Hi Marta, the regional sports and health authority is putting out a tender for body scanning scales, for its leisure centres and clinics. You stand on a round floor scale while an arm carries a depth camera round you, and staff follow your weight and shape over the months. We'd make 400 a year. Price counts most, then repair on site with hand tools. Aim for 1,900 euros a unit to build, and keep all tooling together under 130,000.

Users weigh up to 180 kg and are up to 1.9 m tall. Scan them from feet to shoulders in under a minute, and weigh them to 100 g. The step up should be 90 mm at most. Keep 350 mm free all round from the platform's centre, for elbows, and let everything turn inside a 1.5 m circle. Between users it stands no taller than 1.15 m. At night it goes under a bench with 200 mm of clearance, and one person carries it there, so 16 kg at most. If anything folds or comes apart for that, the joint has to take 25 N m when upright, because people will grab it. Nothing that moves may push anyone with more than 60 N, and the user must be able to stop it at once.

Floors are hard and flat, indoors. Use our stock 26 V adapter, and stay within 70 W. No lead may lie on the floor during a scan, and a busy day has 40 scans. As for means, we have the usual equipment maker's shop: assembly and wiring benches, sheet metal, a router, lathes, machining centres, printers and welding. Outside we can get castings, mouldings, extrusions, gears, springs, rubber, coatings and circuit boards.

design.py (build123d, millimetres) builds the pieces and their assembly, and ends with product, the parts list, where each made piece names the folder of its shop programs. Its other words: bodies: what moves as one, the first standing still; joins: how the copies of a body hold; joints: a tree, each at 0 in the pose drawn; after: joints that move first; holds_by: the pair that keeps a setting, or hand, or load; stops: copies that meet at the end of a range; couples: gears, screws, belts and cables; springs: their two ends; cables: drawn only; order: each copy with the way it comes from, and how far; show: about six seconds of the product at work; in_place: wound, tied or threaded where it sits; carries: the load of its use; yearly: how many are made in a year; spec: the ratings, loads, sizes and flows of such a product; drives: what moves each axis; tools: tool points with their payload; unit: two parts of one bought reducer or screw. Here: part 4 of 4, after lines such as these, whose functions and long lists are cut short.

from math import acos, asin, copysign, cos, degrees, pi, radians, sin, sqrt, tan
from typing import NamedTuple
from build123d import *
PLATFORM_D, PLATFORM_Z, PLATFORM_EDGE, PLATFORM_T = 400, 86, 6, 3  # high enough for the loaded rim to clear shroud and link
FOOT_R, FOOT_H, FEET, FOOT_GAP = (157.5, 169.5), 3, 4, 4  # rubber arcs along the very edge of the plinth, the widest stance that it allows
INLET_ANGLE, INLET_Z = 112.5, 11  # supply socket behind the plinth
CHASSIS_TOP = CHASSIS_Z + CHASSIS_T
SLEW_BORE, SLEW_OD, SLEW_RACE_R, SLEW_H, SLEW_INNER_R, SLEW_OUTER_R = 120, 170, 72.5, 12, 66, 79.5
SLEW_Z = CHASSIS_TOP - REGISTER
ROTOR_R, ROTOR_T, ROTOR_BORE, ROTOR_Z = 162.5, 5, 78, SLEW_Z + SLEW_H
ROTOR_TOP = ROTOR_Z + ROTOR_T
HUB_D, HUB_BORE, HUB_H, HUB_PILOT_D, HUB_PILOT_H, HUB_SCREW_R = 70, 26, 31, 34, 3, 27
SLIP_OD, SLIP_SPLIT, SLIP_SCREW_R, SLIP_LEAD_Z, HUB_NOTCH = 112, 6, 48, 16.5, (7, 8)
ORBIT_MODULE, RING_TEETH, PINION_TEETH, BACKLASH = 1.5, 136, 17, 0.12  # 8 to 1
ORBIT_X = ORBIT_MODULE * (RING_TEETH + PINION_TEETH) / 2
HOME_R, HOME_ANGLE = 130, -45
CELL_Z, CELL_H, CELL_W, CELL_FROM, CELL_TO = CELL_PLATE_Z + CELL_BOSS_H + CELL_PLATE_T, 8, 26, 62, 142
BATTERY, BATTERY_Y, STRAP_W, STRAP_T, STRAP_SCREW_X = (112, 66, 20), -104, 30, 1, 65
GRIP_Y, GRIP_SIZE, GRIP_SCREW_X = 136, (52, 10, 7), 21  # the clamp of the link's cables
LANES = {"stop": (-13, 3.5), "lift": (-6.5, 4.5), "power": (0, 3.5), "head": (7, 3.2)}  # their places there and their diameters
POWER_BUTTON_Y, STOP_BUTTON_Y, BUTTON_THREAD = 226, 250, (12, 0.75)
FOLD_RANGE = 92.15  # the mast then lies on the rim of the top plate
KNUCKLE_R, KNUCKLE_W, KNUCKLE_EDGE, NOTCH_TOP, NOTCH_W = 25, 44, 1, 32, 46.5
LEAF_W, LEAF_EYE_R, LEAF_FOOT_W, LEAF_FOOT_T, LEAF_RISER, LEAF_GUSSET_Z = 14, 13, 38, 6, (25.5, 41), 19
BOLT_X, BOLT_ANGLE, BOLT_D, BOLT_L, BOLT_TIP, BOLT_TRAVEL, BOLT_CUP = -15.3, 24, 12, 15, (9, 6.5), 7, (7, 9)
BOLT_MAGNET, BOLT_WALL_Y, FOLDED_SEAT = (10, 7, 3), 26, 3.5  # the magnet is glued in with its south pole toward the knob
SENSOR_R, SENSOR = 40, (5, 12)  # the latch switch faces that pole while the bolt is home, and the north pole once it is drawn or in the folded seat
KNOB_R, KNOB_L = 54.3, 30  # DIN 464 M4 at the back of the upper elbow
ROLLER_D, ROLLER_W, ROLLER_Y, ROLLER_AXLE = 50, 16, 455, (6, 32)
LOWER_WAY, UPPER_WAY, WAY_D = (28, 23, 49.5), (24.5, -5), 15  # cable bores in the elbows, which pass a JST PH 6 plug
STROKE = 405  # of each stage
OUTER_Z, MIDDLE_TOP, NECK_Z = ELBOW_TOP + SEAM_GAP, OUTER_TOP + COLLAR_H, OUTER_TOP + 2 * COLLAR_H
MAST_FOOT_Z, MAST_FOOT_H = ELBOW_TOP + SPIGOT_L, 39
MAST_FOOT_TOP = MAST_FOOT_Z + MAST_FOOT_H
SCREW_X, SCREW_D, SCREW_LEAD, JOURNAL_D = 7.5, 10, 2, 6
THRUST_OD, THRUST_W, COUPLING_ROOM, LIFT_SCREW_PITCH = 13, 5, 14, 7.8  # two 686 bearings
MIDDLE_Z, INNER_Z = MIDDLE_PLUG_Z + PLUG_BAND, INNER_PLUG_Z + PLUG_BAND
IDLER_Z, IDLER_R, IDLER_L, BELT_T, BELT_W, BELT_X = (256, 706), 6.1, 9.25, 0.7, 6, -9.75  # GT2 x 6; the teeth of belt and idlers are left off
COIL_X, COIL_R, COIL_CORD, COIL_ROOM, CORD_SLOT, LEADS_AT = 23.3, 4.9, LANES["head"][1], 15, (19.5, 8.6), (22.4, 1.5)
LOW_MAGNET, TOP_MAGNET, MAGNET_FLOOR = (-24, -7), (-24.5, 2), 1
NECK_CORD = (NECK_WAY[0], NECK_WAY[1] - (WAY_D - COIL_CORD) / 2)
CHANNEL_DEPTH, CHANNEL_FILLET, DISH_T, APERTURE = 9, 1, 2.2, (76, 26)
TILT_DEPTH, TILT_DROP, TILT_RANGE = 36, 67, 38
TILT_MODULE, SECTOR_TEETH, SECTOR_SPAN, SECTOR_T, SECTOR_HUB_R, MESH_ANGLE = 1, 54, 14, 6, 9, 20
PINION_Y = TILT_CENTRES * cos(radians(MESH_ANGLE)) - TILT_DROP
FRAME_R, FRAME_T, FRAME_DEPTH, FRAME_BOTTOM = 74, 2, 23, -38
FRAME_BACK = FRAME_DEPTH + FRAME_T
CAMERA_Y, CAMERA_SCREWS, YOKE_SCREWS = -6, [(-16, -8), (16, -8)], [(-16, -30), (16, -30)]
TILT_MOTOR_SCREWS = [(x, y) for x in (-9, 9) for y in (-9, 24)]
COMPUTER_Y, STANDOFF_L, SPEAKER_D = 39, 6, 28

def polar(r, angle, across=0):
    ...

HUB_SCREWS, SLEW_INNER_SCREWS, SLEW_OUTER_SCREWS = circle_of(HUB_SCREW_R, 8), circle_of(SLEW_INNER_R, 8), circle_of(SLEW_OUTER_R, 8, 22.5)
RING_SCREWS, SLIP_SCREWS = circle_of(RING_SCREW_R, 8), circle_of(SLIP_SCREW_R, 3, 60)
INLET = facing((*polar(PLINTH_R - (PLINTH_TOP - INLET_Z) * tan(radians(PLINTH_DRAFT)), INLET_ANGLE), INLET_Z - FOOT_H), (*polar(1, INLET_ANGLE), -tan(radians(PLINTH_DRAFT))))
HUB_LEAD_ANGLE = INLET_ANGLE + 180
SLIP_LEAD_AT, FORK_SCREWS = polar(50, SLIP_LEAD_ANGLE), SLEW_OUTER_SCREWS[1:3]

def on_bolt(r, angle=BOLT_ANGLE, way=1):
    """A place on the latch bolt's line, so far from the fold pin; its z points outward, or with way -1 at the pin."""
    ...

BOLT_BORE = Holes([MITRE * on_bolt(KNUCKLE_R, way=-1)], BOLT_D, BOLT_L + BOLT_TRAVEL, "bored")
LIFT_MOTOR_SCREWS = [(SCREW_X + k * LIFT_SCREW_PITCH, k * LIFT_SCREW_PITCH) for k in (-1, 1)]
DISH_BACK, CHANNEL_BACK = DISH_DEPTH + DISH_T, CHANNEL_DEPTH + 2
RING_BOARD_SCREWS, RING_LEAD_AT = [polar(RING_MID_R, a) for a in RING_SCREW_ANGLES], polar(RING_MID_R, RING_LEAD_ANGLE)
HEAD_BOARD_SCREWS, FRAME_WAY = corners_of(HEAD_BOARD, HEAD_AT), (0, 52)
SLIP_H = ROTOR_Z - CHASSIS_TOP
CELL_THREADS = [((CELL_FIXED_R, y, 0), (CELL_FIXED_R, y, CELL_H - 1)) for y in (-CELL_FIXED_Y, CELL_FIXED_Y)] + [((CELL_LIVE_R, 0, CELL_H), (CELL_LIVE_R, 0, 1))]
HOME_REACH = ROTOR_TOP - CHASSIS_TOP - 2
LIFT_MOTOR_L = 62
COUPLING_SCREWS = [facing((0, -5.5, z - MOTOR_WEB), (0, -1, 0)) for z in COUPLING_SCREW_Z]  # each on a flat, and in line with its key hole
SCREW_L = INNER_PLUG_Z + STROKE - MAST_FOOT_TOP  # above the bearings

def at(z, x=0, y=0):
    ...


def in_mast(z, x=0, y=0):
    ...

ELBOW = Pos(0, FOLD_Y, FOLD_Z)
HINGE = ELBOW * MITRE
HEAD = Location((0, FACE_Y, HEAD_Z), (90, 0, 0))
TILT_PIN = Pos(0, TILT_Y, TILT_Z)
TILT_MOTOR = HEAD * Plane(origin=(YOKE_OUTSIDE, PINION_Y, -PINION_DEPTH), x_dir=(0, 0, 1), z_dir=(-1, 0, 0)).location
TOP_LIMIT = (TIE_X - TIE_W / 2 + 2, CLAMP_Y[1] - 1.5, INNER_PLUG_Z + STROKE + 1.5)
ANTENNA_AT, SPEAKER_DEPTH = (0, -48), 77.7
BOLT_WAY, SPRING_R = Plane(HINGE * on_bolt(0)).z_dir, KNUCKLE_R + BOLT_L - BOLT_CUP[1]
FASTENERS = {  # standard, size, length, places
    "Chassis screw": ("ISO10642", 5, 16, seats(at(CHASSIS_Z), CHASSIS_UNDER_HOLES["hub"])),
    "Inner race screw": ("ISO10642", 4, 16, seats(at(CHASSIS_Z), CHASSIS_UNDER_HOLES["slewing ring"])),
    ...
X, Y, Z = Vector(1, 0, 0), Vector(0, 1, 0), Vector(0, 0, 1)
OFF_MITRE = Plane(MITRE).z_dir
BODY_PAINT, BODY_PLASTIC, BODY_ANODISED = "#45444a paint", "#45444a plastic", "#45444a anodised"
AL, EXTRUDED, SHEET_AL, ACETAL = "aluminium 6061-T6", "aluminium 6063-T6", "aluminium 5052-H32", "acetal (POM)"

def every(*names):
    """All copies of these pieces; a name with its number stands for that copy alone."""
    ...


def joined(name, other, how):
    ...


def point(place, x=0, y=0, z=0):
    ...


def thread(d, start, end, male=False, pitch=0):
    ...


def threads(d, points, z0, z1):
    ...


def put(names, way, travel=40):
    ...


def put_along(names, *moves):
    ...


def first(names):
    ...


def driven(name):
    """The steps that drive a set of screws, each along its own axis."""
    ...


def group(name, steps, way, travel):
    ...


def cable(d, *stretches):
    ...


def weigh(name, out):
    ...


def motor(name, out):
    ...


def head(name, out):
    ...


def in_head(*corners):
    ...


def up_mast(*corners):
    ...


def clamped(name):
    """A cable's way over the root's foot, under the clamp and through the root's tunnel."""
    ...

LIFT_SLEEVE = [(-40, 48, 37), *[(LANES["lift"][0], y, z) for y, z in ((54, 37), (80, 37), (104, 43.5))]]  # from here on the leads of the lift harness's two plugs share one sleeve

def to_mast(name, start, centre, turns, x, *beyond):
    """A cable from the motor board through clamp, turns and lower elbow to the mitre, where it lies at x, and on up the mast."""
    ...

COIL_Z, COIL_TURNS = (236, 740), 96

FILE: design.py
def coil():
    """The retractile cord: 307 mm long when closed, and drawn out to 4.3 times that at full height."""
    rise, count = (COIL_Z[1] - COIL_Z[0]) / COIL_TURNS / 4, 4 * COIL_TURNS
    heading = lambda k: Vector(*polar(COIL_R * pi / 2, 90 * k + 90), rise).normalized()
    return [[("mast", "middle", "inner")[3 * k // (count + 1)], point(in_mast(COIL_Z[0] + k * rise, COIL_X), *polar(COIL_R, 90 * k)), [round(v, 3) for v in heading(k)]] for k in range(count + 1)]


def made(material, finish, **more):
    return {"material": material, "finish": finish, **more}


def bought(name, finish, grams, material="steel", **more):
    return {"bought": name, "finish": finish, "material": material, "grams": grams, **more}


SLEWING, SLIP_RING = "four-point slewing ring 120 x 170 x 12, aluminium rings with steel wire races", "flat slip ring, 70 bore, 6 ways of 2 A, 48 V"
ORBIT_MOTOR = "brushless right-angle gear motor 24 V 20 W 50:1 with driver, encoder and slip clutch set to 1 N m"
LIFT_MOTOR, TILT_DRIVE = "planetary gear motor 24 V 20 W 9:1 with encoder", "worm gear motor 24 V 4 W 50:1 with magnetic encoder"
LEAD_SET, ROLLER, IDLER = "lead screw Tr10x2 with machined end and dry-running flanged nut", "polyurethane wheel 50 x 16 on ball bearings, bore 6", "GT2 idler pulley 20 teeth on ball bearings, bore 3"
FLANGED_BEARING, CELL_MOUNT = "flanged ball bearing F688 8 x 16 x 5", "flanged isolating bush 17 x 9 x 6, polyurethane 90 Shore A"

MADE = {
    "Chassis": made(AL, "aluminium"), "Plinth": made("PC-ABS", BODY_PLASTIC), "Hub": made(AL, "aluminium"), "Ring gear": made(ACETAL, "white plastic"),
    "Cell plate": made(AL, "aluminium"), "Weighing board": made("FR4", "green plastic"), "Carrier": made(AL, "aluminium"),
    "Top plate": made("PC-ABS", "#535156 plastic"), "Rotor plate": made(AL, "aluminium"), "Shroud": made("PC-ABS", BODY_PLASTIC),
    "Orbit pinion": made("stainless steel 303", "stainless steel"), "Motor board": made("FR4", "green plastic"), "Battery strap": made(SHEET_AL, "aluminium"),
    "Link root": made(AL, BODY_PAINT), "Link tube": made(AL, BODY_PAINT), "Lower elbow": made(AL, BODY_PAINT), "Knuckle": made(AL, "#3c3b3b anodised"),
    "Fold pin": made("stainless steel 303", "stainless steel"), "Latch bolt": made("stainless steel 303", "stainless steel"), "Latch spring": made("stainless steel 304", "stainless steel"),
    "Upper elbow": made(AL, BODY_PAINT), "Leaf": made("aluminium 7075-T6", BODY_PAINT), "Outer tube": made(AL, BODY_PAINT), "Outer collar": made("PA12", BODY_PLASTIC),
    "Mast foot": made(AL, "aluminium"), "Bearing retainer": made("stainless steel 304", "stainless steel"), "Tie bar": made(AL, "aluminium"), "Belt clamp": made(AL, "aluminium"),
    "Middle plug": made(ACETAL, "white plastic"), "Middle tube": made(EXTRUDED, BODY_ANODISED), "Middle collar": made("PA12", BODY_PLASTIC), "Belt beam": made(AL, "aluminium"),
    "Inner plug": made(ACETAL, "white plastic"), "Inner tube": made(EXTRUDED, BODY_ANODISED), "Neck": made(AL, BODY_PAINT), "Tilt sector": made("brass C360", "brass"),
    "Tilt axle": made("stainless steel 303", "stainless steel"), "Yoke": made(SHEET_AL, "black paint"), "Head frame": made(SHEET_AL, "aluminium"),
    "Tilt pinion": made("stainless steel 303", "stainless steel"), "Head board": made("FR4", "green plastic"), "Bezel": made("PC-ABS", BODY_PLASTIC),
    "Ring board": made("FR4", "white plastic"), "Diffuser": made("PC", "#f0eef8 plastic"), "Window": made("acrylic", "#1e1d22 plastic"), "Baffle": made("foam", "black rubber"),
    "Head shell": made("PC-ABS", BODY_PLASTIC), "Foot": made("rubber NBR", "black rubber"), "Cable clamp": made("PA12", "black plastic"),
    "Friction disc": made("aluminium 7075-T6", "#3c3b3b anodised"), "Beam guide": made(ACETAL, "white plastic"), "Gear guard": made("PA12", "black plastic"),
}
BOUGHT = {
    "Supply socket": {"bought": "JACK 5.5x2.1"},
    "Socket nut": bought("ring nut M8 x 1", "nickel", 1, "brass", threads=[thread(8, (0, 0, 0), (0, 0, 2), pitch=1)]),
    "Slewing inner ring": bought(SLEWING, "aluminium", 190, "aluminium", threads=threads(4, SLEW_INNER_SCREWS, 0, SLEW_H - 1)),
    "Slewing outer ring": bought(SLEWING, "aluminium", 230, "aluminium", threads=threads(4, SLEW_OUTER_SCREWS, SLEW_H, 1)),
    "Slip ring stator": bought(SLIP_RING, "black plastic", 60, "plastic", threads=threads(3, SLIP_SCREWS, 0, 4.5)),
    "Slip ring rotor": bought(SLIP_RING, "black plastic", 50, "plastic", threads=threads(3, SLIP_SCREWS, SLIP_H, SLIP_H - 4.5)),
    "Home magnet": {"bought": "MAGNET 6x3"}, "Plate magnet": {"bought": "MAGNET 10x3"}, "Keeper": bought("self-adhesive steel disc 9 x 1", "zinc steel", 0.5),
    "Load cell": bought("strain gauge beam load cell 200 kg", "stainless steel", 105, threads=[thread(5, *ends) for ends in CELL_THREADS]),
    "Lower cell mount": bought(CELL_MOUNT, "black rubber", 0.5, "rubber"), "Upper cell mount": bought(CELL_MOUNT, "black rubber", 0.5, "rubber"),
    "Carrier screw": bought("shoulder screw with low head, shoulder 6 x 6.5, M5", "stainless steel", 4.5, threads=[thread(5, (0, 0, 0), (0, 0, -5), True)]),
    "Weighing board spacer": bought("nylon spacer 6 x 3.2 x 4", "white plastic", 0.1, "nylon"),
    "Motor board spacer": bought("nylon spacer 6 x 3.2 x 4", "white plastic", 0.1, "nylon"),
    "Orbit gearmotor": bought(ORBIT_MOTOR, "zinc steel", 290), "Orbit motor shaft": bought(ORBIT_MOTOR, "steel", 12),
    "Home switch": bought("Hall switch M8 x 1 with hexagon head, 3.3 V", "nickel", 6, "brass", threads=[thread(8, (0, 0, 0), (0, 0, -HOME_REACH), True, 1)]),
    "Battery": bought("lithium-ion pack 6S 21.6 V 2.6 Ah with protection, thermistor and charger", "blue plastic", 300, "plastic"),
    "Battery pad": bought("self-adhesive foam pad 112 x 66 x 2", "black rubber", 2, "foam"),
    "Root dowel": {"bought": "ISO2338 5x16"}, "Root diamond pin": bought("diamond locating pin 5 x 16 with collar, hardened, with press-fit shank", "steel", 2.6),
    "Stop button": bought("latching stop button M12, 36 V 5 A", "#c0281e plastic", 8, "brass", threads=[thread(12, (0, 0, 0), (0, 0, -10), True, 0.75)]),
    "Power button": bought("latching push button M12, 36 V 5 A", "black plastic", 8, "brass", threads=[thread(12, (0, 0, 0), (0, 0, -10), True, 0.75)]),
    "Roller": bought(ROLLER, "black rubber", 38, "polyurethane"), "Roller hub": bought(ROLLER, "steel", 12),
    "Roller axle": bought("ground pin 6 h6 x 32 with M4 pulling thread", "steel", 6.5),
    "Fold bush": bought("steel-backed dry bush 10 x 12 x 14", "zinc steel", 3.5),
    "Friction washer": bought("friction lining washer 26 x 10.5 x 1.5, friction 0.35", "#4a4038 plastic", 1.3, "bakelite"),
    "Disc spring": bought("disc spring DIN 2093 A 25, 25 x 12.2 x 1.5", "blackened steel", 4.4, "spring steel"), "Fold washer": bought("hardened washer 25 x 5.3 x 2", "blackened steel", 7.4),
    "Latch knob": bought("knurled thumb screw DIN 464 M4 x 30", "blackened steel", 11, threads=[thread(4, (0, 0, 0), (0, 0, -KNOB_L), True)]),
    "Latch magnet": bought("ring magnet 10 x 7 x 3", "nickel", 0.9),
    "Latch switch": bought("unipolar Hall switch in a barrel 5 x 12, 3.3 V, on at 4 mT of a south pole", "black plastic", 0.6, "epoxy"),
    "Lift gearmotor": bought(LIFT_MOTOR, "zinc steel", 170, threads=threads(3, [(x - SCREW_X, y) for x, y in LIFT_MOTOR_SCREWS], 0, -6)),
    "Lift motor shaft": bought(LIFT_MOTOR, "steel", 5),
    "Coupling": bought("rigid set screw coupling 6 x 6, 12 x 25, with a nose for a bearing", "steel", 14,
                       threads=[thread(3, point(place, 0, 0, 0.5), point(place, 0, 0, -2.5)) for place in COUPLING_SCREWS]),
    "Thrust outer ring": {"bought": "BEARING 686"}, "Thrust inner ring": {"bought": "BEARING 686"},
    "Lead screw": bought(LEAD_SET, "stainless steel", 215, threads=[thread(4, (0, 0, SCREW_L), (0, 0, SCREW_L - 8))]),
    "Lead nut": bought(LEAD_SET, "white plastic", 3, "acetal"),
    "Tip buffer": bought("rubber buffer 13 x 5 with M4 x 6 stud", "black rubber", 2, "rubber", threads=[thread(4, (0, 0, 0), (0, 0, -6), True)]),
    "Foot buffer": bought("self-adhesive rubber buffer 8 x 9", "black rubber", 0.5, "rubber"),
    "Limit switch": bought("Hall limit switch 3.3 V", "black plastic", 0.3, "epoxy"), "Limit magnet": {"bought": "MAGNET 6x3"},
    "Idler": bought(IDLER, "aluminium", 3, "aluminium"), "Idler hub": bought(IDLER, "steel", 1),
    "Belt": bought("toothed belt GT2 x 6, 940 long", "black rubber", 8, "rubber"), "Take-up nut": {"bought": "ISO10511 M3"},
    "Axle clip": {"bought": "DIN6799 6"}, "Tilt stop": {"bought": "ISO2338 3x12"},
    "Tilt inner ring": bought(FLANGED_BEARING, "steel", 1.5), "Tilt outer ring": bought(FLANGED_BEARING, "steel", 3),
    "Clinch nut": {"bought": "CLINCH M3"}, "Computer standoff": {"bought": "STANDOFF M2.5x6"}, "Head board standoff": {"bought": "STANDOFF M3x6"},
    "Tilt gearmotor": bought(TILT_DRIVE, "zinc steel", 160, threads=threads(3, TILT_MOTOR_SCREWS, 0, -7)), "Tilt motor shaft": bought(TILT_DRIVE, "steel", 7),
    "Camera": bought("stereo depth camera with projector, colour camera and inertial sensor, 5 V 2 W", "#3a3a40 plastic", 55, "aluminium", threads=threads(3, CAMERA_SCREWS, -FRAME_DEPTH, 7 - FRAME_DEPTH)),
    "Computer": bought("single-board computer with Wi-Fi and heat sink, 5 V 4 W", "green plastic", 35, "FR4"),
    "Antenna": bought("self-adhesive Wi-Fi antenna 40 x 8", "black plastic", 1, "FR4"),
    "Speaker": bought("loudspeaker 28 mm 8 ohm 1 W", "black plastic", 7),
}
SCREWS = {name: {"bought": f"{standard} {'M' * (standard != 'TAPPING')}{d}x{length}"} for name, (standard, d, length, _) in FASTENERS.items()}
SCREWS |= {name: bought(f"{plastic} set screw M{d} x {length}", "black plastic", 0.1, plastic, threads=[thread(d, (0, 0, 0), (0, 0, -length), True)])
           for name, (_, d, length, _) in FASTENERS.items() for ending, plastic in (("cord grip", "nylon"), ("glide", "acetal")) if name.endswith(ending)}
ORBIT_RATIO, TILT_RATIO = RING_TEETH / PINION_TEETH, SECTOR_TEETH / PINION_TEETH
ROLLER_LAP, IDLER_STROKE = 360 * ROLLER_Y / (ROLLER_D / 2), degrees(STROKE / (IDLER_R + BELT_T / 2))  # degrees

product = {
    "name": "Body scanning scale",
    "yearly": 400,
    "pieces": {name: {"folder": name.lower().replace(" ", "_"), **piece} for name, piece in MADE.items()} | BOUGHT | SCREWS,
    "bodies": {
        "base": every("Chassis"),
        "arm": every("Slewing outer ring", "Slip ring rotor", "Rotor plate", "Shroud", "Orbit gearmotor", "Home switch", "Motor board", "Motor board spacer", "Battery pad", "Battery", "Battery strap",
                     "Link root", "Root dowel", "Root diamond pin", "Cable clamp", "Link tube", "Stop button", "Power button", "Lower elbow", "Roller hub", "Roller axle", "Knuckle", "Friction disc", "Fold pin",
                     "Disc spring", "Fold washer", "Outer race screw", "Fork screw", "Slip ring screw", "Root screw", "Cable clamp screw", "Shroud screw", "Orbit motor screw", "Strap screw",
                     "Motor board screw", "Link screw", "Roller screw", "Upright stop", "Knuckle screw", "Knuckle front screw", "Fold screw"),
        "orbit pinion": every("Orbit motor shaft", "Orbit pinion", "Orbit pinion screw"),
        "roller": every("Roller"),
        "mast": every("Upper elbow", "Leaf", "Fold bush", "Friction washer", "Latch spring", "Latch switch", "Outer tube", "Outer collar", "Mast foot", "Lift gearmotor", "Thrust outer ring",
                      "Bearing retainer", "Foot buffer", "Limit switch", "Tie bar", "Belt clamp-1", "Leaf screw", "Mast screw", "Mast foot screw", "Lift motor screw",
                      "Foot cord grip", "Retainer screw", "Tie bar screw", "Tie clamp screw", "Outer collar glide"),
        "bolt": every("Latch bolt", "Latch magnet", "Latch knob"),
        "lead screw": every("Lift motor shaft", "Coupling", "Coupling screw", "Thrust inner ring", "Lead screw", "Tip buffer"),
        "middle": every("Middle plug", "Lead nut", "Limit magnet", "Middle tube", "Middle collar", "Belt beam", "Beam guide", "Idler hub", "Belt", "Nut screw", "Beam screw", "Idler screw",
                        "Take-up screw", "Take-up nut", "Guide screw", "Stage stop", "Middle plug screw", "Middle plug glide", "Middle collar glide"),
        "low idler": ["Idler-1"],
        "top idler": ["Idler-2"],
        "inner": every("Inner plug", "Inner tube", "Belt clamp-2", "Neck", "Tilt sector", "Tilt stop", "Tilt axle", "Axle clip", "Tilt inner ring", "Inner clamp screw", "Inner plug screw",
                       "Inner plug glide", "Neck screw", "Neck cord grip", "Sector screw", "Axle screw"),
        "head": every("Tilt outer ring", "Yoke", "Head frame", "Clinch nut", "Computer standoff", "Head board standoff", "Tilt gearmotor", "Gear guard", "Camera", "Computer", "Head board", "Bezel",
                      "Ring board", "Diffuser", "Window", "Baffle", "Antenna", "Head shell", "Speaker", "Yoke screw", "Camera screw", "Tilt motor screw", "Guard screw", "Computer screw",
                      "Head board screw", "Ring board screw", "Shell screw"),
        "tilt pinion": every("Tilt motor shaft", "Tilt pinion", "Tilt pinion screw"),
    },
    "joins": [
        *joined("Plate magnet", "Carrier", "glue"), *joined("Keeper", "Top plate", "glue"), *[[*pair, "magnet"] for pair in zip(every("Keeper"), every("Plate magnet"))],
        *joined("Foot", "Plinth", "glue"), *joined("Home magnet", "Chassis", "glue"), *joined("Root dowel", "Link root", "press"), *joined("Root diamond pin", "Link root", "press"),
        *joined("Fold bush", "Leaf", "press"), *joined("Friction washer", "Leaf", "glue"), *joined("Latch switch", "Leaf", "glue"), *joined("Latch magnet", "Latch bolt", "glue"),
        *joined("Outer collar", "Outer tube", "snap"), *joined("Middle collar", "Middle tube", "snap"), *joined("Foot buffer", "Mast foot", "glue"), *joined("Tilt stop", "Neck", "press"),
        *joined("Limit switch-1", "Mast foot", "glue"), *joined("Limit switch-2", "Tie bar", "glue"), *joined("Limit magnet", "Middle plug", "press"),
        *joined("Tilt outer ring", "Yoke", "press"), *joined("Clinch nut", "Head frame", "press"), *joined("Computer standoff", "Head frame", "press"),
        *joined("Head board standoff", "Head frame", "press"), *joined("Diffuser", "Bezel", "glue"), *joined("Window", "Bezel", "glue"), *joined("Baffle", "Window", "glue"),
        *joined("Antenna", "Bezel", "glue"), *joined("Speaker", "Head shell", "glue"), *joined("Battery pad", "Battery", "glue"),
    ],
    "joints": [
        {"name": "orbit", "type": "hinge", "on": "base", "moves": "arm", "at": [0, 0, SLEW_Z + SLEW_H / 2], "axis": list(Z)},
        {"name": "orbit pinion", "type": "hinge", "on": "arm", "moves": "orbit pinion", "at": [ORBIT_X, 0, ROTOR_TOP + 7], "axis": list(Z)},
        # The roller goes round with the arm and takes its tipping moment to the floor, so the scale stands at every angle of the orbit.
        {"name": "roller", "type": "hinge", "on": "arm", "moves": "roller", "at": [0, ROLLER_Y, ROLLER_D / 2], "axis": list(Y)},
        {"name": "fold", "type": "hinge", "on": "arm", "moves": "mast", "at": point(ELBOW), "axis": list(X), "range": [0, FOLD_RANGE], "after": {"latch": BOLT_TRAVEL},
         "holds_by": ["Friction washer-1", "Friction disc-1"]},
        # A pull on the knob frees the fold. The bolt then rides on the knuckle and shuts by itself, upright or folded. The latch switch senses its magnet, and only when it is home.
        {"name": "latch", "type": "slide", "on": "mast", "moves": "bolt", "at": point(HINGE * on_bolt(KNUCKLE_R + BOLT_L / 2)), "axis": list(BOLT_WAY), "range": [0, BOLT_TRAVEL]},
        {"name": "lift", "type": "slide", "on": "mast", "moves": "middle", "at": point(in_mast(MIDDLE_Z)), "axis": list(Z), "range": [0, STROKE]},
        {"name": "lead screw", "type": "hinge", "on": "mast", "moves": "lead screw", "at": point(in_mast(MAST_FOOT_TOP - THRUST_W, SCREW_X)), "axis": list(Z)},
        {"name": "low idler", "type": "hinge", "on": "middle", "moves": "low idler", "at": point(in_mast(IDLER_Z[0], BELT_X)), "axis": list(X)},
        {"name": "top idler", "type": "hinge", "on": "middle", "moves": "top idler", "at": point(in_mast(IDLER_Z[1], BELT_X)), "axis": list(X)},
        {"name": "reach", "type": "slide", "on": "middle", "moves": "inner", "at": point(in_mast(INNER_Z)), "axis": list(Z), "range": [0, STROKE]},
        {"name": "tilt", "type": "hinge", "on": "inner", "moves": "head", "at": point(TILT_PIN), "axis": list(X), "range": [-TILT_RANGE, TILT_RANGE]},
        {"name": "tilt pinion", "type": "hinge", "on": "head", "moves": "tilt pinion", "at": point(TILT_MOTOR, 0, 0, -7), "axis": list(X)},
    ],
    "stops": [
        {"joint": "latch", "at": 0, "between": ["Latch bolt-1", "Knuckle-1"]},
        {"joint": "latch", "at": BOLT_TRAVEL, "between": ["Latch bolt-1", "Upper elbow-1"]},
        {"joint": "fold", "at": 0, "between": ["Upper elbow-1", "Upright stop-1"]},
        {"joint": "fold", "at": FOLD_RANGE, "between": ["Outer tube-1", "Top plate-1"]},
        {"joint": "lift", "at": 0, "between": ["Middle plug-1", "Foot buffer-1"]},
        {"joint": "lift", "at": STROKE, "between": ["Middle plug-1", "Tip buffer-1"]},
        {"joint": "reach", "at": 0, "between": ["Inner plug-1", "Middle plug-1"]},
        {"joint": "reach", "at": STROKE, "between": ["Belt clamp-2", "Stage stop-1"]},
        *[{"joint": "tilt", "at": end, "between": ["Yoke-1", "Tilt stop-1"]} for end in (-TILT_RANGE, TILT_RANGE)],
    ],
    "couples": [
        {"follows": "orbit pinion", "drive": "orbit", "ratio": ORBIT_RATIO, "between": ["Orbit pinion-1", "Ring gear-1"]},
        {"follows": "lead screw", "drive": "lift", "ratio": -360 / SCREW_LEAD, "between": ["Lead screw-1", "Lead nut-1"], "unit": True},
        {"follows": "reach", "drive": "lift", "ratio": 1, "between": ["Belt clamp-2", "Belt clamp-1"], "belt": "Belt-1"},
        {"follows": "low idler", "drive": "top idler", "between": ["Idler-1", "Idler-2"], "belt": "Belt-1"},
        {"follows": "tilt pinion", "drive": "tilt", "ratio": TILT_RATIO, "between": ["Tilt pinion-1", "Tilt sector-1"]},
    ],
    "springs": [{"copy": "Latch spring-1", "from": ["bolt", point(HINGE * on_bolt(SPRING_R))], "to": ["mast", point(HINGE * on_bolt(KNUCKLE_R + BOLT_BORE.depth))]}],
    # Orbit: 0.08 N m x 50 x 8 at 45% gives 14 N m, and the clutch, set to 1 N m at the pinion, holds that to 8.
    # Lift: 0.028 N m x 9 at 85% on a 2 mm lead at 28% gives 188 N, which the current limit of bridge U4 holds to 80 going up and 40 going down; 6750 rpm give 25 mm/s.
    # Tilt: 0.02 N m x 50 at 40% x 54/17 gives 1.2 N m. The head takes its level from the camera's inertial sensor.
    # No brakes: the worm locks itself, and so does the dry nut, with a friction angle of 10 degrees on a lead of 4.
    "drives": [
        {"joint": "orbit", "by": ["Orbit gearmotor-1", "Orbit motor shaft-1"], "rated": 8, "peak": 8, "speed": 36, "brake": False},
        {"joint": "lift", "by": ["Lift gearmotor-1", "Lift motor shaft-1"], "rated": 80, "peak": 80, "speed": 25, "brake": False},
        {"joint": "tilt", "by": ["Tilt gearmotor-1", "Tilt motor shaft-1"], "rated": 1.2, "peak": 2.4, "speed": 30, "brake": False},
    ],
    "tools": [{"on": "Camera-1", "at": point(HEAD), "payload_kg": 0}],

    # Charge rail: 26 V 2 A from the adapter's socket, through fuse F1 on the weighing board, one way of the slip ring and a diode on the motor board, to the battery's own charger. Nothing feeds it back.
    # The adapter's lead crosses the roller's track, so the scale runs on the battery: volts on the charge rail shut the drive rail off, and the socket's contact reports even a dead plug.
    # Logic rail: 19 to 25 V 4 A from the battery, through fuse F1 on the motor board, which measures it, and the power button. It feeds the motor board, and through a 0.2 A fuse and the slip ring the weighing board.
    # Head rail: 1 A from the logic rail through switch Q1, which lets the head sleep between scans. It feeds the light ring, and 5 V 2 A for computer, camera and sound.
    # Drive rail: 3 A from the logic rail through the stop button, which cuts all three motors, and switch Q3.
    # Q3 is on only while the bolt is home and the weight on the platform is steady, so the user stops the machine by shifting weight off it or stepping down.
    # Orbit motor: its own driver, on the drive rail, with speed, direction and encoder lines to the motor board (orbit lead). Home switch: motor board (home lead).
    # Lift motor: bridge U4 on the motor board; its encoder, both limit switches and the latch switch are inputs there (lift harness, with two plugs, and its branches).
    # Tilt motor: bridge U5 on the head board, with its encoder (tilt lead). The coiled cord brings both rails and the CAN pair;
    # it is one cord with straight tails, laid in with its plugs on and gripped on the link root, in the mast foot and in the neck; it is drawn in three lengths
    # Load cells: converter U4 on the weighing board, which reports over the slip ring's CAN pair. Camera and antenna: computer. Speaker and light ring: head board.
    "cables": [
        cable(3.5, ("base", point(at(FOOT_H) * INLET, 0, 0, -13), (*polar(140, INLET_ANGLE), 9.6), (*polar(-3, INLET_ANGLE), 9.6), (5, 6, 63.5), (8, -36, 63.5), *weigh("inlet", 14))),
        cable(4.5, ("base", (*polar(HUB_D / 2 + 0.2, HUB_LEAD_ANGLE), SLIP_LEAD_Z), (*polar(2, HUB_LEAD_ANGLE), SLIP_LEAD_Z), (-5, 4, 40), (-5, 4, 63.5), (-6, -36, 63.5), *weigh("slip ring", 14))),
        *[cable(2.5, ("base", (*polar(CELL_FROM, angle), CELL_Z + 4), (*polar(42, angle), CELL_Z + 4), (15 * way, -10, CELL_Z + 3), (15 * way, -52, CELL_Z + 3), *weigh(name, 8)))
          for name, angle, way in (("cell 1", 45, 1), ("cell 2", 135, -1))],
        *[cable(2.5, ("base", (*polar(CELL_FROM, angle), CELL_Z + 4), (*polar(41, angle), CELL_Z + 4), (16 * way, -42, CELL_Z + 9), (56 * way, -82, CELL_Z + 8.6), *weigh(name, 18)))
          for name, angle, way in (("cell 3", 225, -1), ("cell 4", 315, 1))],
        cable(4, ("arm", *motor("slip ring", 14), (*SLIP_LEAD_AT, 39), (*SLIP_LEAD_AT, ROTOR_Z))),
        cable(4, ("arm", *motor("battery", 37), (-BATTERY[0] / 2, -83, 39))),
        cable(4, ("arm", *motor("orbit", 12), (-40, -56, 37), (50, -56, 37), (66, -8, 38), (ORBIT_X - 21.5, -8, 40))),
        cable(2.5, ("arm", *motor("home", 22), (-40, 34, 32), (-20, 50, 32), (54, 50, 32), (54, -36, 32), (74, -74, 46), (*polar(HOME_R, HOME_ANGLE), 46), (*polar(HOME_R, HOME_ANGLE), CHASSIS_TOP + 22))),
        cable(3.5, ("arm", *motor("stop", 30), (-90, 104, 46), (LANES["stop"][0], 104, 46), *clamped("stop"), (-18, 232, 54), (-18, STOP_BUTTON_Y, 54), (-5, STOP_BUTTON_Y, 54))),
        cable(3.5, ("arm", *motor("power", 24), (-86, 96, 47), (LANES["power"][0], 96, 47), *clamped("power")[:3], (0, 200, 54), (0, POWER_BUTTON_Y - 5, 54))),
        cable(2.5, ("arm", *motor("limits", 14), (-50, 42, 37), *LIFT_SLEEVE, clamped("lift")[0], (LANES["lift"][0], GRIP_Y, clamped("lift")[0][2]))),
        to_mast("lift", [*motor("lift", 14), *LIFT_SLEEVE], -15, 3.5, LOWER_WAY[0] - 2.2,
                point(HINGE, 24, 22, 14), *up_mast((UPPER_WAY[0] - 1, -6, 94), (UPPER_WAY[0] - 1, -5, MAST_FOOT_Z + 2 - LIFT_MOTOR_L))),
        to_mast("head", [*motor("head", 18), (-78, 88, 47), (LANES["head"][0], 88, 47)], 17, 4, LOWER_WAY[0] + 2.2,
                point(HINGE, 28.4, 24, 10), *up_mast((UPPER_WAY[0] + 2.5, -0.4, 90), (UPPER_WAY[0] + 2.5, 0, 150), (COIL_X + COIL_R, 0, 180), (COIL_X + COIL_R, 0, COIL_Z[0]))),
        {"d": COIL_CORD, "finish": "black rubber", "through": coil()},
        cable(COIL_CORD, ("inner", *up_mast((COIL_X + COIL_R, 0, COIL_Z[1]), (COIL_X + COIL_R, 0, COIL_Z[1] + 10), (*NECK_CORD, 782), (*NECK_CORD, NECK_Z + 50))),
              ("head", *in_head((-14, -26, 62)), *head("trunk", 30))),
        cable(1.5, ("mast", *[point(HINGE, x, *polar(SENSOR_R, BOLT_ANGLE)) for x in (SENSOR[1] - LEAF_W / 2, 14)], point(HINGE, 21, 26, 22), *up_mast((20, -4, 100), (20, -4, MAST_FOOT_Z + 2 - LIFT_MOTOR_L)))),
        *[cable(1.5, ("mast", *up_mast((24, y, MAST_FOOT_Z + 10 - LIFT_MOTOR_L), (24, y, 168), (LEADS_AT[0], lane, 180), (LEADS_AT[0], lane, 232), *rest))) for y, lane, rest in (
            (-4, 2.4, ((19, 15.5, 229), (-8, 16.5, 229), (-22.5, 14, 229), (-23.5, 5, 229), (LOW_MAGNET[0], LOW_MAGNET[1] + 1.5, 229))),
            (-6, 0.6, ((17, 13.5, 227), (-4, 16.5, 227), (-6, 7.8, 227), (TOP_LIMIT[0], 8.4, 227), (TOP_LIMIT[0], 8.4, TOP_LIMIT[2]))))],
        cable(3, ("head", *in_head((42.8, PINION_Y + 66, 60.2), (42.8, PINION_Y + 66, 66), (30, 18, 68)), *head("tilt", 32))),
        cable(2, ("head", *in_head((-6, 0, SPEAKER_DEPTH - 7), (-6, 0, 60)), *head("speaker", 20))),
        cable(3, ("head", *in_head((*RING_LEAD_AT, CHANNEL_DEPTH), (*RING_LEAD_AT, 30), (-56, 16, 52)), *head("light", 22))),
        cable(3, ("head", *in_head((0, FRAME_WAY[1], FRAME_BACK - STANDOFF_L), (0, FRAME_WAY[1], 50), (0, 45, 58)), *head("computer", 20))),
        cable(0.3, ("head", *in_head((0, CAMERA_Y + 14, 13), (0, COMPUTER_Y - 27, 13)))),
        cable(1.1, ("head", *in_head((ANTENNA_AT[0] + 18, ANTENNA_AT[1], DISH_BACK + 0.6), (ANTENNA_AT[0] + 18, ANTENNA_AT[1], 11), (52, -30, 11), (52, 20, 13), (38, COMPUTER_Y, 14), (28, COMPUTER_Y, 14)))),
    ],
    "order": [
        *first("Chassis"), *put("Home magnet", Z), *put("Slip ring stator, Slip ring rotor", Z), *driven("Stator screw"), *put("Hub", Z), *driven("Chassis screw"),
        *put("Slewing inner ring, Slewing outer ring", Z, 60), *driven("Inner race screw"), *put("Ring gear", Z, 60), *driven("Ring gear screw"),
        *group("plinth", [*first("Plinth"), *put("Supply socket", Plane(INLET).z_dir, 20), *put("Socket nut", -Plane(INLET).z_dir, 15), *put("Foot", -Z, 15)], -Z, 30), *driven("Plinth screw"),
        *group("rotor", [
            *first("Shroud"), *put_along("Link root", -75 * Y, 60 * Z), *put("Root dowel, Root diamond pin", -Z, 25), *put("Rotor plate", -Z, 30), *driven("Shroud screw"), *driven("Root screw"),
            *group("orbit drive", [*first("Orbit gearmotor, Orbit motor shaft"), *put("Orbit pinion", -Z, 20), *driven("Orbit pinion screw")], Z, 70), *driven("Orbit motor screw"),
            *put("Home switch", Z), *put("Motor board spacer", Z), *put("Motor board", Z, 50), *driven("Motor board screw"),
        ], Z, 60),
        *driven("Outer race screw"), *driven("Fork screw"), *driven("Slip ring screw"),
        *group("battery", [*first("Battery"), *put("Battery pad", -Z, 10)], Z, 50), *put("Battery strap", Z, 50), *driven("Strap screw"),
        *group("link", [*first("Link tube"), *put("Stop button, Power button", Z, 30)], Y, 50),
        *group("lower elbow", [
            *first("Lower elbow"), *put("Roller, Roller hub", -Z, 60), *put("Roller axle", Y, 85), *driven("Roller screw"),
            *group("knuckle", [*first("Knuckle"), *put("Friction disc", -X, 20), *put("Disc spring-1", X, 15), *put("Disc spring-2", X, 15), *put("Fold washer", X, 15)], OFF_MITRE, 50),
            *driven("Knuckle screw"), *driven("Knuckle front screw"), *driven("Upright stop"),
        ], Y, 40),
        *driven("Link screw"),
        {"group": "mast", "steps": [
            *first("Mast foot"), *group("lift motor", [*first("Lift gearmotor, Lift motor shaft"), *put("Coupling", Z, 20), *put("Coupling screw-1", -Y, 12)], -Z, 40), *driven("Lift motor screw"),
            *put("Thrust outer ring-1, Thrust inner ring-1", Z, 20), *put("Thrust outer ring-2, Thrust inner ring-2", Z, 20), *put("Bearing retainer", Z), *driven("Retainer screw"),
            *driven("Foot cord grip"), *put("Foot buffer", Z), *put("Limit switch-1", Z), *put("Tie bar", Y), *driven("Tie bar screw"),
            *group("middle stage", [
                *first("Lead screw, Lead nut"), *put("Middle plug", Z, 440), *driven("Nut screw"), *driven("Middle plug glide"), *put("Limit magnet", Z, 30), *put("Tip buffer", Z, 15),
                *group("belt beam", [
                    *first("Belt beam"), *driven("Stage stop"), *group("belt", [*first("Idler-1, Idler hub-1"), *put("Idler-2, Idler hub-2", -X, 20), {"put": ["Belt-1"], "in_place": "wound"}], -X, 20),
                    *driven("Idler screw"), *driven("Take-up screw"), *put("Take-up nut", X, 10),
                ], Z, 430),
                *driven("Beam screw"),
            ], Z, 500),
            *put("Coupling screw-2", -Y, 25), *put("Belt clamp-1", -X, 20), *driven("Tie clamp screw"), *put("Limit switch-2", -X, 20), *put("Belt clamp-2", -X, 30),
            *group("inner plug", [*first("Inner plug"), *driven("Inner plug glide")], Z, 470), *driven("Inner clamp screw"), *put("Beam guide", Z, 15), *driven("Guide screw"),
            *put("Inner tube", Z, 470), *driven("Inner plug screw"),
            *group("middle tube", [*first("Middle tube"), *put("Middle collar", Z, 20), *driven("Middle collar glide")], Z, 600), *driven("Middle plug screw"),
            *group("outer tube", [*first("Outer tube"), *put("Outer collar", Z, 20), *driven("Outer collar glide")], Z, 680), *driven("Mast foot screw"),
            *group("upper elbow", [
                *first("Upper elbow"),
                *group("leaf", [*first("Leaf"), *put("Fold bush", X, 20), *put("Friction washer-1", -X, 10), *put("Friction washer-2", X, 10), *put("Latch switch", X, 20)], -OFF_MITRE, 50),
                *driven("Leaf screw"),
                *group("bolt", [*first("Latch bolt"), *put("Latch magnet", BOLT_WAY, 10), *put("Latch spring", BOLT_WAY, 20)], -BOLT_WAY, 45), *put("Latch knob", BOLT_WAY, 40),
            ], -Z, 80),
            *driven("Mast screw"),
        ]},
        {"put": ["@mast"], "path": [list(BOLT_TRAVEL * BOLT_WAY), list(60 * OFF_MITRE)]},
        *put("Fold pin", -X, 60), *driven("Fold screw"),
        *group("neck", [*first("Neck"), *put("Tilt sector", X, 15), *driven("Sector screw"), *put("Neck cord grip", Y, 25)], Z, 50), *driven("Neck screw"),
        *group("head frame", [
            *first("Head frame"), *put("Clinch nut", -Y, 10), *put("Computer standoff", Y, 15), *put("Head board standoff", -Y, 15),
            *group("yoke", [*first("Yoke"), *put("Tilt outer ring-1, Tilt inner ring-1", X, 15), *put("Tilt outer ring-2, Tilt inner ring-2", -X, 15)], Y, 30),
            *driven("Yoke screw"), *put("Camera", -Y, 20), *driven("Camera screw"),
            *put("Tilt gearmotor, Tilt motor shaft", X, 30), *driven("Tilt motor screw"), *put_along("Tilt pinion", -20 * X, 40 * Y), *driven("Tilt pinion screw"),
            *put_along("Gear guard", -18 * X, 45 * Y), *driven("Guard screw"),
            *put("Computer", -Y, 20), *driven("Computer screw"), *put("Head board", Y, 50), *driven("Head board screw"),
        ], (0, *polar(1, 90 - MESH_ANGLE)), 60),
        *put("Tilt axle", -X, 75), *put("Axle clip", -Y, 20), *driven("Axle screw"), *put("Tilt stop", -X, 20),
        *group("face", [
            *first("Bezel"), *put("Ring board", -Y, 20), *driven("Ring board screw"), *put("Diffuser", -Y, 15), *put("Window", -Y, 15), *put("Baffle", Y, 30), *put("Antenna", Y, 30),
        ], -Y, 40),
        *group("back", [*first("Head shell"), *put("Speaker", -Y, 70)], Y, 90), *driven("Shell screw"),
        # The base is closed last, once every lead is plugged into the motor board and clamped.
        *put("Cable clamp", Z), *driven("Cable clamp screw"),
        *group("weighing frame", [
            *first("Cell plate"), *put("Load cell", Z), *driven("Cell screw"), *driven("Overload stop"), *put("Weighing board spacer", Z), *put("Weighing board", Z), *driven("Weighing board screw"),
        ], Z, 40),
        *driven("Hub screw"), *group("carrier", [*first("Carrier"), *put("Lower cell mount", -Z, 20), *put("Upper cell mount", Z, 15), *put("Plate magnet", Z, 15)], Z, 40), *put("Carrier screw", Z, 30),
        *group("top plate", [*first("Top plate"), *put("Keeper", -Z, 10)], Z, 40),
    ],
    "show": [
        {"light": True, "seconds": 0.4},
        {"move": {"tilt": 30}, "seconds": 0.6},
        {"move": {"orbit": 360, "roller": -ROLLER_LAP, "lift": STROKE, "top idler": -IDLER_STROKE, "tilt": 15}, "seconds": 3, "steady": True},
        {"move": {"orbit": 720, "roller": -2 * ROLLER_LAP, "lift": 0, "top idler": 0, "tilt": -15}, "seconds": 2.5, "steady": True},
        {"move": {"tilt": 0, "latch": BOLT_TRAVEL}, "seconds": 0.4},
        {"move": {"fold": FOLD_RANGE}, "seconds": 1.2},
        {"move": {"latch": BOLT_TIP[1] - FOLDED_SEAT}, "seconds": 0.2},
    ],
    "carries": [{"on": ["Top plate-1"], "newtons": 1800}],
    "spec": {"size": [PLATFORM_D, None, 1020], "grams": 14500, "volts": 26, "watts": 70, "loads": [{"joint": "fold", "newton_metres": 25}]},
}
